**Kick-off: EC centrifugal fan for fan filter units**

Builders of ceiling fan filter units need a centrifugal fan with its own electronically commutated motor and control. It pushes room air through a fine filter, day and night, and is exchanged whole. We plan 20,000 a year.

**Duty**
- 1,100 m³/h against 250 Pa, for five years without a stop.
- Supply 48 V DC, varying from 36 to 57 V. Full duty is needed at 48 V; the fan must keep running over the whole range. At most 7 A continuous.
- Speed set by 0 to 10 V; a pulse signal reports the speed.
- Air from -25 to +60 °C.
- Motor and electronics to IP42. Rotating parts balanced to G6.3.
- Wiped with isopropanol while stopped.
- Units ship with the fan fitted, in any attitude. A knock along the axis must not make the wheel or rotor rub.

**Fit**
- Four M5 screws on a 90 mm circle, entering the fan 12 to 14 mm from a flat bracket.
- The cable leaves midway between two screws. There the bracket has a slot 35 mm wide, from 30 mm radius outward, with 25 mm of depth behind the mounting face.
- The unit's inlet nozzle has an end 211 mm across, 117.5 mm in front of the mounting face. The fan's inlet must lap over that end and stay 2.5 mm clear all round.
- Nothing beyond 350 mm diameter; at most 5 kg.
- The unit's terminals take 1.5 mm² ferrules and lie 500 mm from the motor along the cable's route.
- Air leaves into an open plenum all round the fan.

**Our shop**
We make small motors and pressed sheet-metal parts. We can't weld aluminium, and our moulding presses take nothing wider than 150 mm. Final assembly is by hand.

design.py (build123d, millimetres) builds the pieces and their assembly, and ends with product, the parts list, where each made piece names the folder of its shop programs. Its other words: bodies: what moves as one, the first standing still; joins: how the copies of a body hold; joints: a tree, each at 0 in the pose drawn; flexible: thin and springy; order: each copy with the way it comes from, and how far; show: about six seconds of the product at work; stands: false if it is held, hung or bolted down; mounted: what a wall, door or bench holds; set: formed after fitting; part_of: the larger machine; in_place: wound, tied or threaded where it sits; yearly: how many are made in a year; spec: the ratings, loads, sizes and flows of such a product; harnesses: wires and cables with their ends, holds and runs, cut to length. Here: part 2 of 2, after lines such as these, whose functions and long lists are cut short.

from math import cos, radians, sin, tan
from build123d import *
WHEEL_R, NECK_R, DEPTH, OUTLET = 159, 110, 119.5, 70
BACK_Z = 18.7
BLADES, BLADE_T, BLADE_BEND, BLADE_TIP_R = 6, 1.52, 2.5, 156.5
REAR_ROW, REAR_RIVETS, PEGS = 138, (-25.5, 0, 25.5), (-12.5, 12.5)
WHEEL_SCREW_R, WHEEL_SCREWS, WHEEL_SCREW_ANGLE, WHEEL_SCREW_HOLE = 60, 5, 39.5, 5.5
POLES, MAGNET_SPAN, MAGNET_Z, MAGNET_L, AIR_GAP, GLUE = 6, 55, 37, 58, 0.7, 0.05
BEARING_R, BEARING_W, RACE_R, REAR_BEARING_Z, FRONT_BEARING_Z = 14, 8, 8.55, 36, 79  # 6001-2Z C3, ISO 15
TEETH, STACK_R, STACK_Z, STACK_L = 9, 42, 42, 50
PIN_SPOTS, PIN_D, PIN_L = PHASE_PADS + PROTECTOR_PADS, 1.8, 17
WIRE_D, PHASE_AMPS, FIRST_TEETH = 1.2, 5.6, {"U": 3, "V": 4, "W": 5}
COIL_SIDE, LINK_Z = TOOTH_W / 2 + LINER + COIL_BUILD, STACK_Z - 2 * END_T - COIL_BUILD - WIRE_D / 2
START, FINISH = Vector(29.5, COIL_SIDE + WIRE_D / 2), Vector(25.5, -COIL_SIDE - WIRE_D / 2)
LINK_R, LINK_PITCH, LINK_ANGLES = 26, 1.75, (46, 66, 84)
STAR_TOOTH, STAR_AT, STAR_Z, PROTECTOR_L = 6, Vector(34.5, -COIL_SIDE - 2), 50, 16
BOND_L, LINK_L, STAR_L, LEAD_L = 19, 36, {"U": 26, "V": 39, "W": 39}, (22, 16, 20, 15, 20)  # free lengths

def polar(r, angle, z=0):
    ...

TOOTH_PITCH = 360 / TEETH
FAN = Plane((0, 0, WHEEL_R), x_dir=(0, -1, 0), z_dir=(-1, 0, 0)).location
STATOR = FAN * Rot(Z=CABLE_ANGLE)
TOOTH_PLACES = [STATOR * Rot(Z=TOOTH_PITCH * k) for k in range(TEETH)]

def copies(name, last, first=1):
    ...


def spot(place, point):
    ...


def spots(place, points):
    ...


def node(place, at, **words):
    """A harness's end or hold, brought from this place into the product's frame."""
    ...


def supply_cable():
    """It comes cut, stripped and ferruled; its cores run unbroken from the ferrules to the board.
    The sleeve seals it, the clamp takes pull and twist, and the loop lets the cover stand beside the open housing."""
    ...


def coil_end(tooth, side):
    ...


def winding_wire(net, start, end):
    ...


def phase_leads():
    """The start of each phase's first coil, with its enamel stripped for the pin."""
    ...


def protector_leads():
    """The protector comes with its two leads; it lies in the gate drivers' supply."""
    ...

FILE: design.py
def winding():
    """Each phase is one wire, through three coils to the star point, which is welded, sleeved and tucked into a slot.
    The teeth are wound clockwise from W1 on, so each link crosses finished coils only; the dip varnish bonds it to them."""
    teeth, head = TOOTH_PLACES, Vector(0, 0, LINK_Z)
    bond, *link = [polar(LINK_R + LINK_PITCH * a / TOOTH_PITCH, -a, LINK_Z) for a in LINK_ANGLES]
    ends = {"star": node(teeth[STAR_TOOTH], STAR_AT + (0, 0, STAR_Z), by="splice", along=(0, 0, -1))}
    holds, runs = {}, []
    for phase, first in FIRST_TEETH.items():
        for n in (1, 2, 3):
            coil, after, tooth = f"{phase}{n}", f"{phase}{n + 1}", (first - 3 * (n - 1)) % TEETH
            ends[f"{coil} finish"] = coil_end(tooth, FINISH)
            via, way = [f"{coil} finish"], [spot(teeth[tooth], FINISH + head)]
            if tooth - STAR_TOOTH not in (0, 1):  # all that cross two coils
                holds[f"{coil} bond"] = node(teeth[tooth], bond, by="glue", on=f"Coil-{tooth or TEETH}", along=polar(1, -85 - LINK_ANGLES[0]))
                via, way = [*via, BOND_L, *way, f"{coil} bond"], spots(teeth[tooth], link if n < 3 else link[:1])
            if n < 3:
                ends[f"{after} start"] = coil_end((tooth - 3) % TEETH, START)
                runs += [(f"{coil}_{after}", [*via, LINK_L, *way, spot(teeth[tooth - 3], START + head), f"{after} start"])]
            else:
                runs += [("STAR", [*via, STAR_L[phase], *way, spot(teeth[STAR_TOOTH], STAR_AT + head), "star"])]
    return {"name": "Winding", "after": "Coil-1", "ends": ends, "holds": holds, "runs": [{"via": via, "dressed": True} for _, via in runs],
            "cables": [winding_wire(net, via[0], via[-1]) for net, via in runs]}


FRONT, REAR = [-1, 0, 0], [1, 0, 0]
RIVETS = BLADES * len(REAR_RIVETS)
blades, magnets, coils, sensors = copies("Blade", BLADES), copies("Magnet", POLES), copies("Coil", TEETH), copies("Hall sensor", 3)
rear_rivets, front_rivets = copies("Rivet", RIVETS), copies("Rivet", 2 * RIVETS, RIVETS + 1)
wheel_screws, pins = copies("Wheel screw", WHEEL_SCREWS), copies("Terminal pin", len(PIN_SPOTS))
toward_cable, over_sleeve = (spot(STATOR, p) - STATOR.position for p in ((1, 0, 0), (13, 0, -9)))

product = {
    "name": "EC centrifugal fan 310 for a fan filter unit",
    "yearly": 20000,
    "part_of": "fan filter unit",
    "stands": False,
    "mounted": ["Housing-1", "Cover-1"],  # the unit's four screws pass through the cover into the housing
    "pieces": {
        "Shroud": {"folder": "shroud", "material": "aluminium 5052-H32", "finish": "aluminium"},
        "Back plate": {"folder": "back_plate", "material": "aluminium 5052-H32", "finish": "aluminium"},
        "Blade": {"folder": "blade", "material": "aluminium 5052-H32", "finish": "aluminium"},
        "Rotor cup": {"folder": "rotor_cup", "material": "steel DC01", "finish": "black paint"},
        "Rotor flange": {"folder": "rotor_flange", "material": "steel DC01", "finish": "black paint"},
        "Hub": {"folder": "hub", "material": "zinc", "finish": "zinc"},
        "Shaft": {"folder": "shaft", "material": "steel C45", "finish": "steel"},
        "Magnet": {"folder": "magnet", "material": "ceramic ferrite magnet", "finish": "dark grey"},
        "Label": {"folder": "label", "material": "polyester film", "finish": "black plastic"},
        "Preload spring": {"folder": "spring", "material": "spring steel", "finish": "steel"},
        "Housing": {"folder": "housing", "material": "aluminium A380", "finish": "aluminium"},
        "Cover": {"folder": "cover", "material": "aluminium A380", "finish": "aluminium"},
        "Gasket": {"folder": "gasket", "material": "foam", "finish": "black rubber"},  # closed-cell EPDM
        "Carrier gasket": {"folder": "carrier_gasket", "material": "foam", "finish": "black rubber"},  # closed-cell EPDM
        "Grommet": {"folder": "grommet", "material": "rubber EPDM", "finish": "black rubber"},
        "Stator stack": {"folder": "stack", "material": "electrical steel M400-50A", "finish": "steel"},
        "Insulator": {"folder": "insulator", "material": "PA6-GF30 V0", "finish": "white plastic"},
        "Terminal carrier": {"folder": "terminal_carrier", "material": "PA6-GF30 V0", "finish": "white plastic"},
        "Coil": {"folder": "coil", "material": "copper winding", "finish": "copper"},
        "Board": {"folder": "board", "material": "FR4", "finish": "green plastic"},
        "Thermal pad": {"folder": "thermal_pad", "material": "silicone", "finish": "grey rubber"},  # soft gap filler, 20 Shore 00
        "Rivet": {"bought": "blind rivet ISO 15977 4x8", "material": "aluminium", "finish": "aluminium", "grams": 0.5, "set": True},
        "Balance clip": {"bought": "fan balancing clip 0.2 g", "material": "spring steel", "finish": "blackened steel", "grams": 0.2, "flexible": True},
        "Wheel screw": {"bought": "washer head screw M5x12, Torx T25, locking patch", "material": "steel", "finish": "zinc steel", "grams": 3.7,
                        "threads": [{"male": True, "d": 5, "pitch": 0.8, "from": [0, 0, 0], "to": [0, 0, -12]}]},
        "Cover screw": {"bought": "pan head screw ISO 14583 M2.5x10, Torx T8, locking patch", "material": "steel", "finish": "zinc steel", "grams": 0.6,
                        "threads": [{"male": True, "d": 2.5, "pitch": 0.45, "from": [0, 0, 0], "to": [0, 0, -10]}]},
        "Board screw": {"bought": "pan head screw ISO 14583 M3x6, Torx T10, locking patch", "material": "steel", "finish": "zinc steel", "grams": 0.7,
                        "threads": [{"male": True, "d": 3, "pitch": 0.5, "from": [0, 0, 0], "to": [0, 0, -6]}]},
        "Clamp screw": {"bought": "thread-forming screw DIN 7500 M3x8, Torx T10", "material": "steel", "finish": "zinc steel", "grams": 0.8,
                        "threads": [{"male": True, "d": 3, "pitch": -0.5, "from": [0, 0, 0], "to": [0, 0, -8]}]},
        "Bearing outer ring": {"bought": "ball bearing 6001-2Z C3", "material": "bearing steel 100Cr6", "finish": "steel", "grams": 16},
        "Bearing inner ring": {"bought": "ball bearing 6001-2Z C3", "material": "bearing steel 100Cr6", "finish": "steel", "grams": 6},
        "Retaining ring": {"bought": "circlip DIN 471 12x1", "material": "spring steel", "finish": "blackened steel", "grams": 0.5, "flexible": True},
        "Dust cap": {"bought": "barbed bore plug 28.6", "material": "PA6", "finish": "black plastic", "grams": 1.2, "flexible": True},
        "Cable clamp": {"bought": "cable saddle clamp 7.5, holes 16 apart, rounded edges", "material": "steel", "finish": "zinc steel", "grams": 1.1},
        "Terminal pin": {"bought": "knurled solder pin 1.8 x 17, tinned", "material": "brass", "finish": "tin", "grams": 0.35},
        "Hall sensor": {"bought": "bipolar Hall latch A1220, TO-92 flat, 5 V 0.02 W", "finish": "black plastic", "grams": 0.1},
        "Thermal protector": {"bought": "bimetal thermal protector 130 C 2.5 A, normally closed", "finish": "white plastic", "grams": 1},
        "Ferrule": {"bought": "wire ferrule DIN 46228-4 1.5-8", "material": "copper", "finish": "tin", "grams": 0.1},
    },
    "bodies": {
        "frame": ["Housing-1"],
        "rotor": ["Shaft-1", "Hub-1", "Rotor cup-1", "Rotor flange-1", "Label-1", "Preload spring-1", "Retaining ring-1",
                  *copies("Bearing inner ring", 2), *magnets, "Back plate-1", "Shroud-1", *blades, *rear_rivets,
                  *front_rivets, *wheel_screws, *copies("Balance clip", 2)],
    },
    "joins": [
        ["Stator stack-1", "Housing-1", "press"],  # on the knurled band, down to the shoulder
        ["Dust cap-1", "Housing-1", "press"],
        *[[c, "Housing-1", "press"] for c in copies("Bearing outer ring", 2)],
        *[[c, "Housing-1", "glue"] for c in copies("Bearing outer ring", 2)],  # retaining compound holds them when the seats are hot
        *[[c, i, "glue"] for c in coils for i in copies("Insulator", 2)],  # wound tight and bonded by impregnating varnish
        ["Thermal protector-1", "Coil-5", "glue"],
        ["Thermal pad-1", "Housing-1", "glue"],  # self-adhesive
        ["Carrier gasket-1", "Housing-1", "glue"],  # self-adhesive
        ["Terminal carrier-1", "Insulator-1", "glue"],  # varnished with the winding
        *[[c, "Terminal carrier-1", "press"] for c in pins],
        *[[c, "Board-1", "solder"] for c in sensors + pins],
        ["Rotor flange-1", "Rotor cup-1", "weld"],  # centred in a jig; a seam round the neck's edge, drawn without its bead
        ["Hub-1", "Rotor cup-1", "overmould"],
        ["Hub-1", "Shaft-1", "overmould"],
        ["Retaining ring-1", "Shaft-1", "snap"],  # spread with pliers while the spring is held down
        *[[c, "Rotor cup-1", "glue"] for c in (*magnets, "Label-1")],
        *[[c, blades[k * BLADES // RIVETS], "stake"]  # blind rivets, upset by their mandrels
          for row in (rear_rivets, front_rivets) for k, c in enumerate(row)],
        ["Balance clip-1", "Shroud-1", "clamp"],
        ["Balance clip-2", "Back plate-1", "clamp"],
    ],
    "joints": [{"name": "wheel", "type": "hinge", "on": "frame", "moves": "rotor", "at": spot(FAN, (0, 0, FRONT_BEARING_Z)), "axis": REAR}],
    "harnesses": [supply_cable(), winding(), *phase_leads(), *protector_leads()],
    "order": [
        {"put": ["Housing-1"]},
        {"put": ["Bearing outer ring-1", "Bearing inner ring-1"], "from": REAR, "travel": 50},
        {"put": ["Bearing outer ring-2", "Bearing inner ring-2"], "from": FRONT, "travel": 25},
        {"group": "stator", "steps": [
            {"put": ["Stator stack-1"]},
            {"put": ["Insulator-1"], "from": REAR, "travel": 35},
            {"put": ["Insulator-2"], "from": FRONT, "travel": 35},
            {"put": coils, "in_place": "wound"},  # with their links and the star point
            {"put": ["Thermal protector-1"], "from": REAR, "travel": 30},
            {"group": "terminals", "steps": [{"put": ["Terminal carrier-1"]}, {"put": pins, "from": FRONT, "travel": 30}]},
            {"put": ["@terminals"], "from": REAR, "travel": 20}]},  # over the five leads, which are soldered to the pins; then the stator is dipped
        {"put": ["Carrier gasket-1"], "from": FRONT, "travel": 65},
        {"put": ["@stator"], "from": FRONT, "travel": 80},
        {"group": "bell", "steps": [
            {"put": ["Rotor cup-1"]},
            {"put": ["Rotor flange-1"], "from": REAR, "travel": 30},
            {"put": ["Shaft-1"], "from": REAR, "travel": 90},
            {"put": ["Hub-1"], "from": FRONT, "travel": 20},  # cast in place, before the bell is painted
            {"put": magnets, "from": REAR, "travel": 80},
            {"put": ["Preload spring-1"], "from": REAR, "travel": 80}]},
        {"put": ["@bell"], "from": FRONT, "travel": 90},
        {"put": ["Retaining ring-1"], "from": REAR, "travel": 40},
        {"put": ["Dust cap-1"], "from": REAR, "travel": 40},
        {"put": ["Thermal pad-1"], "from": REAR, "travel": 30},
        {"group": "lid", "steps": [
            {"put": ["Cover-1"]},
            {"put": ["Grommet-1"], "from": toward_cable, "travel": 30},  # with the cable, whose inner end is drawn through the sleeve
            *[{"put": [f"Ferrule-{k}"], "from": [0, 0, 1], "travel": 20} for k in (3, 2, 1, 4)],  # they come crimped on the cable
            {"put": ["Cable clamp-1"], "from": FRONT, "travel": 15},
            {"put": copies("Clamp screw", 2), "from": FRONT, "travel": 20}]},
        # The cable's cores are soldered into the loose board with the sensors, and staked; all tails are clipped to 1.5 and varnished
        {"group": "electronics", "steps": [{"put": ["Board-1"]}, {"put": sensors, "from": FRONT, "travel": 10}]},
        {"put": ["@electronics"], "from": REAR, "travel": 45},  # the lid hangs beside it on the cores
        {"put": copies("Board screw", 3), "from": REAR, "travel": 35},  # then the pins are soldered from the open side, and varnished
        {"put": ["Gasket-1"], "from": REAR, "travel": 30},  # the cores pass through its gap at the grommet's notch
        {"put": ["@lid"], "from": REAR, "travel": 30},  # the tied loop folds flat in the middle, away from the joint
        {"put": copies("Cover screw", 4), "from": REAR, "travel": 35},
        {"group": "impeller", "steps": [
            {"put": ["Back plate-1"]},
            {"put": blades, "from": FRONT, "travel": 20},
            {"put": rear_rivets, "from": REAR, "travel": 20},
            {"put": ["Shroud-1"], "from": FRONT, "travel": 30},
            {"put": front_rivets, "from": FRONT, "travel": 40}]},
        {"put": ["@impeller"], "path": [[28, 0, 0], over_sleeve, [110, 0, 0]]},  # the cable is threaded through it first
        {"put": wheel_screws, "from": REAR, "travel": 15},
        {"put": ["Balance clip-1"], "from": FRONT, "travel": 15},
        {"put": ["Balance clip-2"], "from": REAR, "travel": 15},
        {"put": ["Label-1"], "from": FRONT, "travel": 20},
    ],
    "show": [{"move": {"wheel": 1440}, "seconds": 6, "steady": True}],
    "spec": {
        "volts": 48, "watts": 190, "rpm": 2000, "ip": 42, "grams": 4350, "range_c": [-25, 60],
        "loads": [{"joint": "wheel", "newton_metres": 1.9}],  # starting, at the 10.4 A limit; the rated 150 W at the shaft are 0.72 N m
        "flows": [{"of": "air", "bar": 0.006, "in": spot(FAN, (0, 80, DEPTH - 5)), "out": spot(FAN, polar(WHEEL_R - 5, 65, BACK_Z + OUTLET / 2))}],
        "mates": [["Housing-1", "PCD 90", spot(FAN, (0, 0, 0)), REAR], ["Housing-1", "M5"]],
    },
}
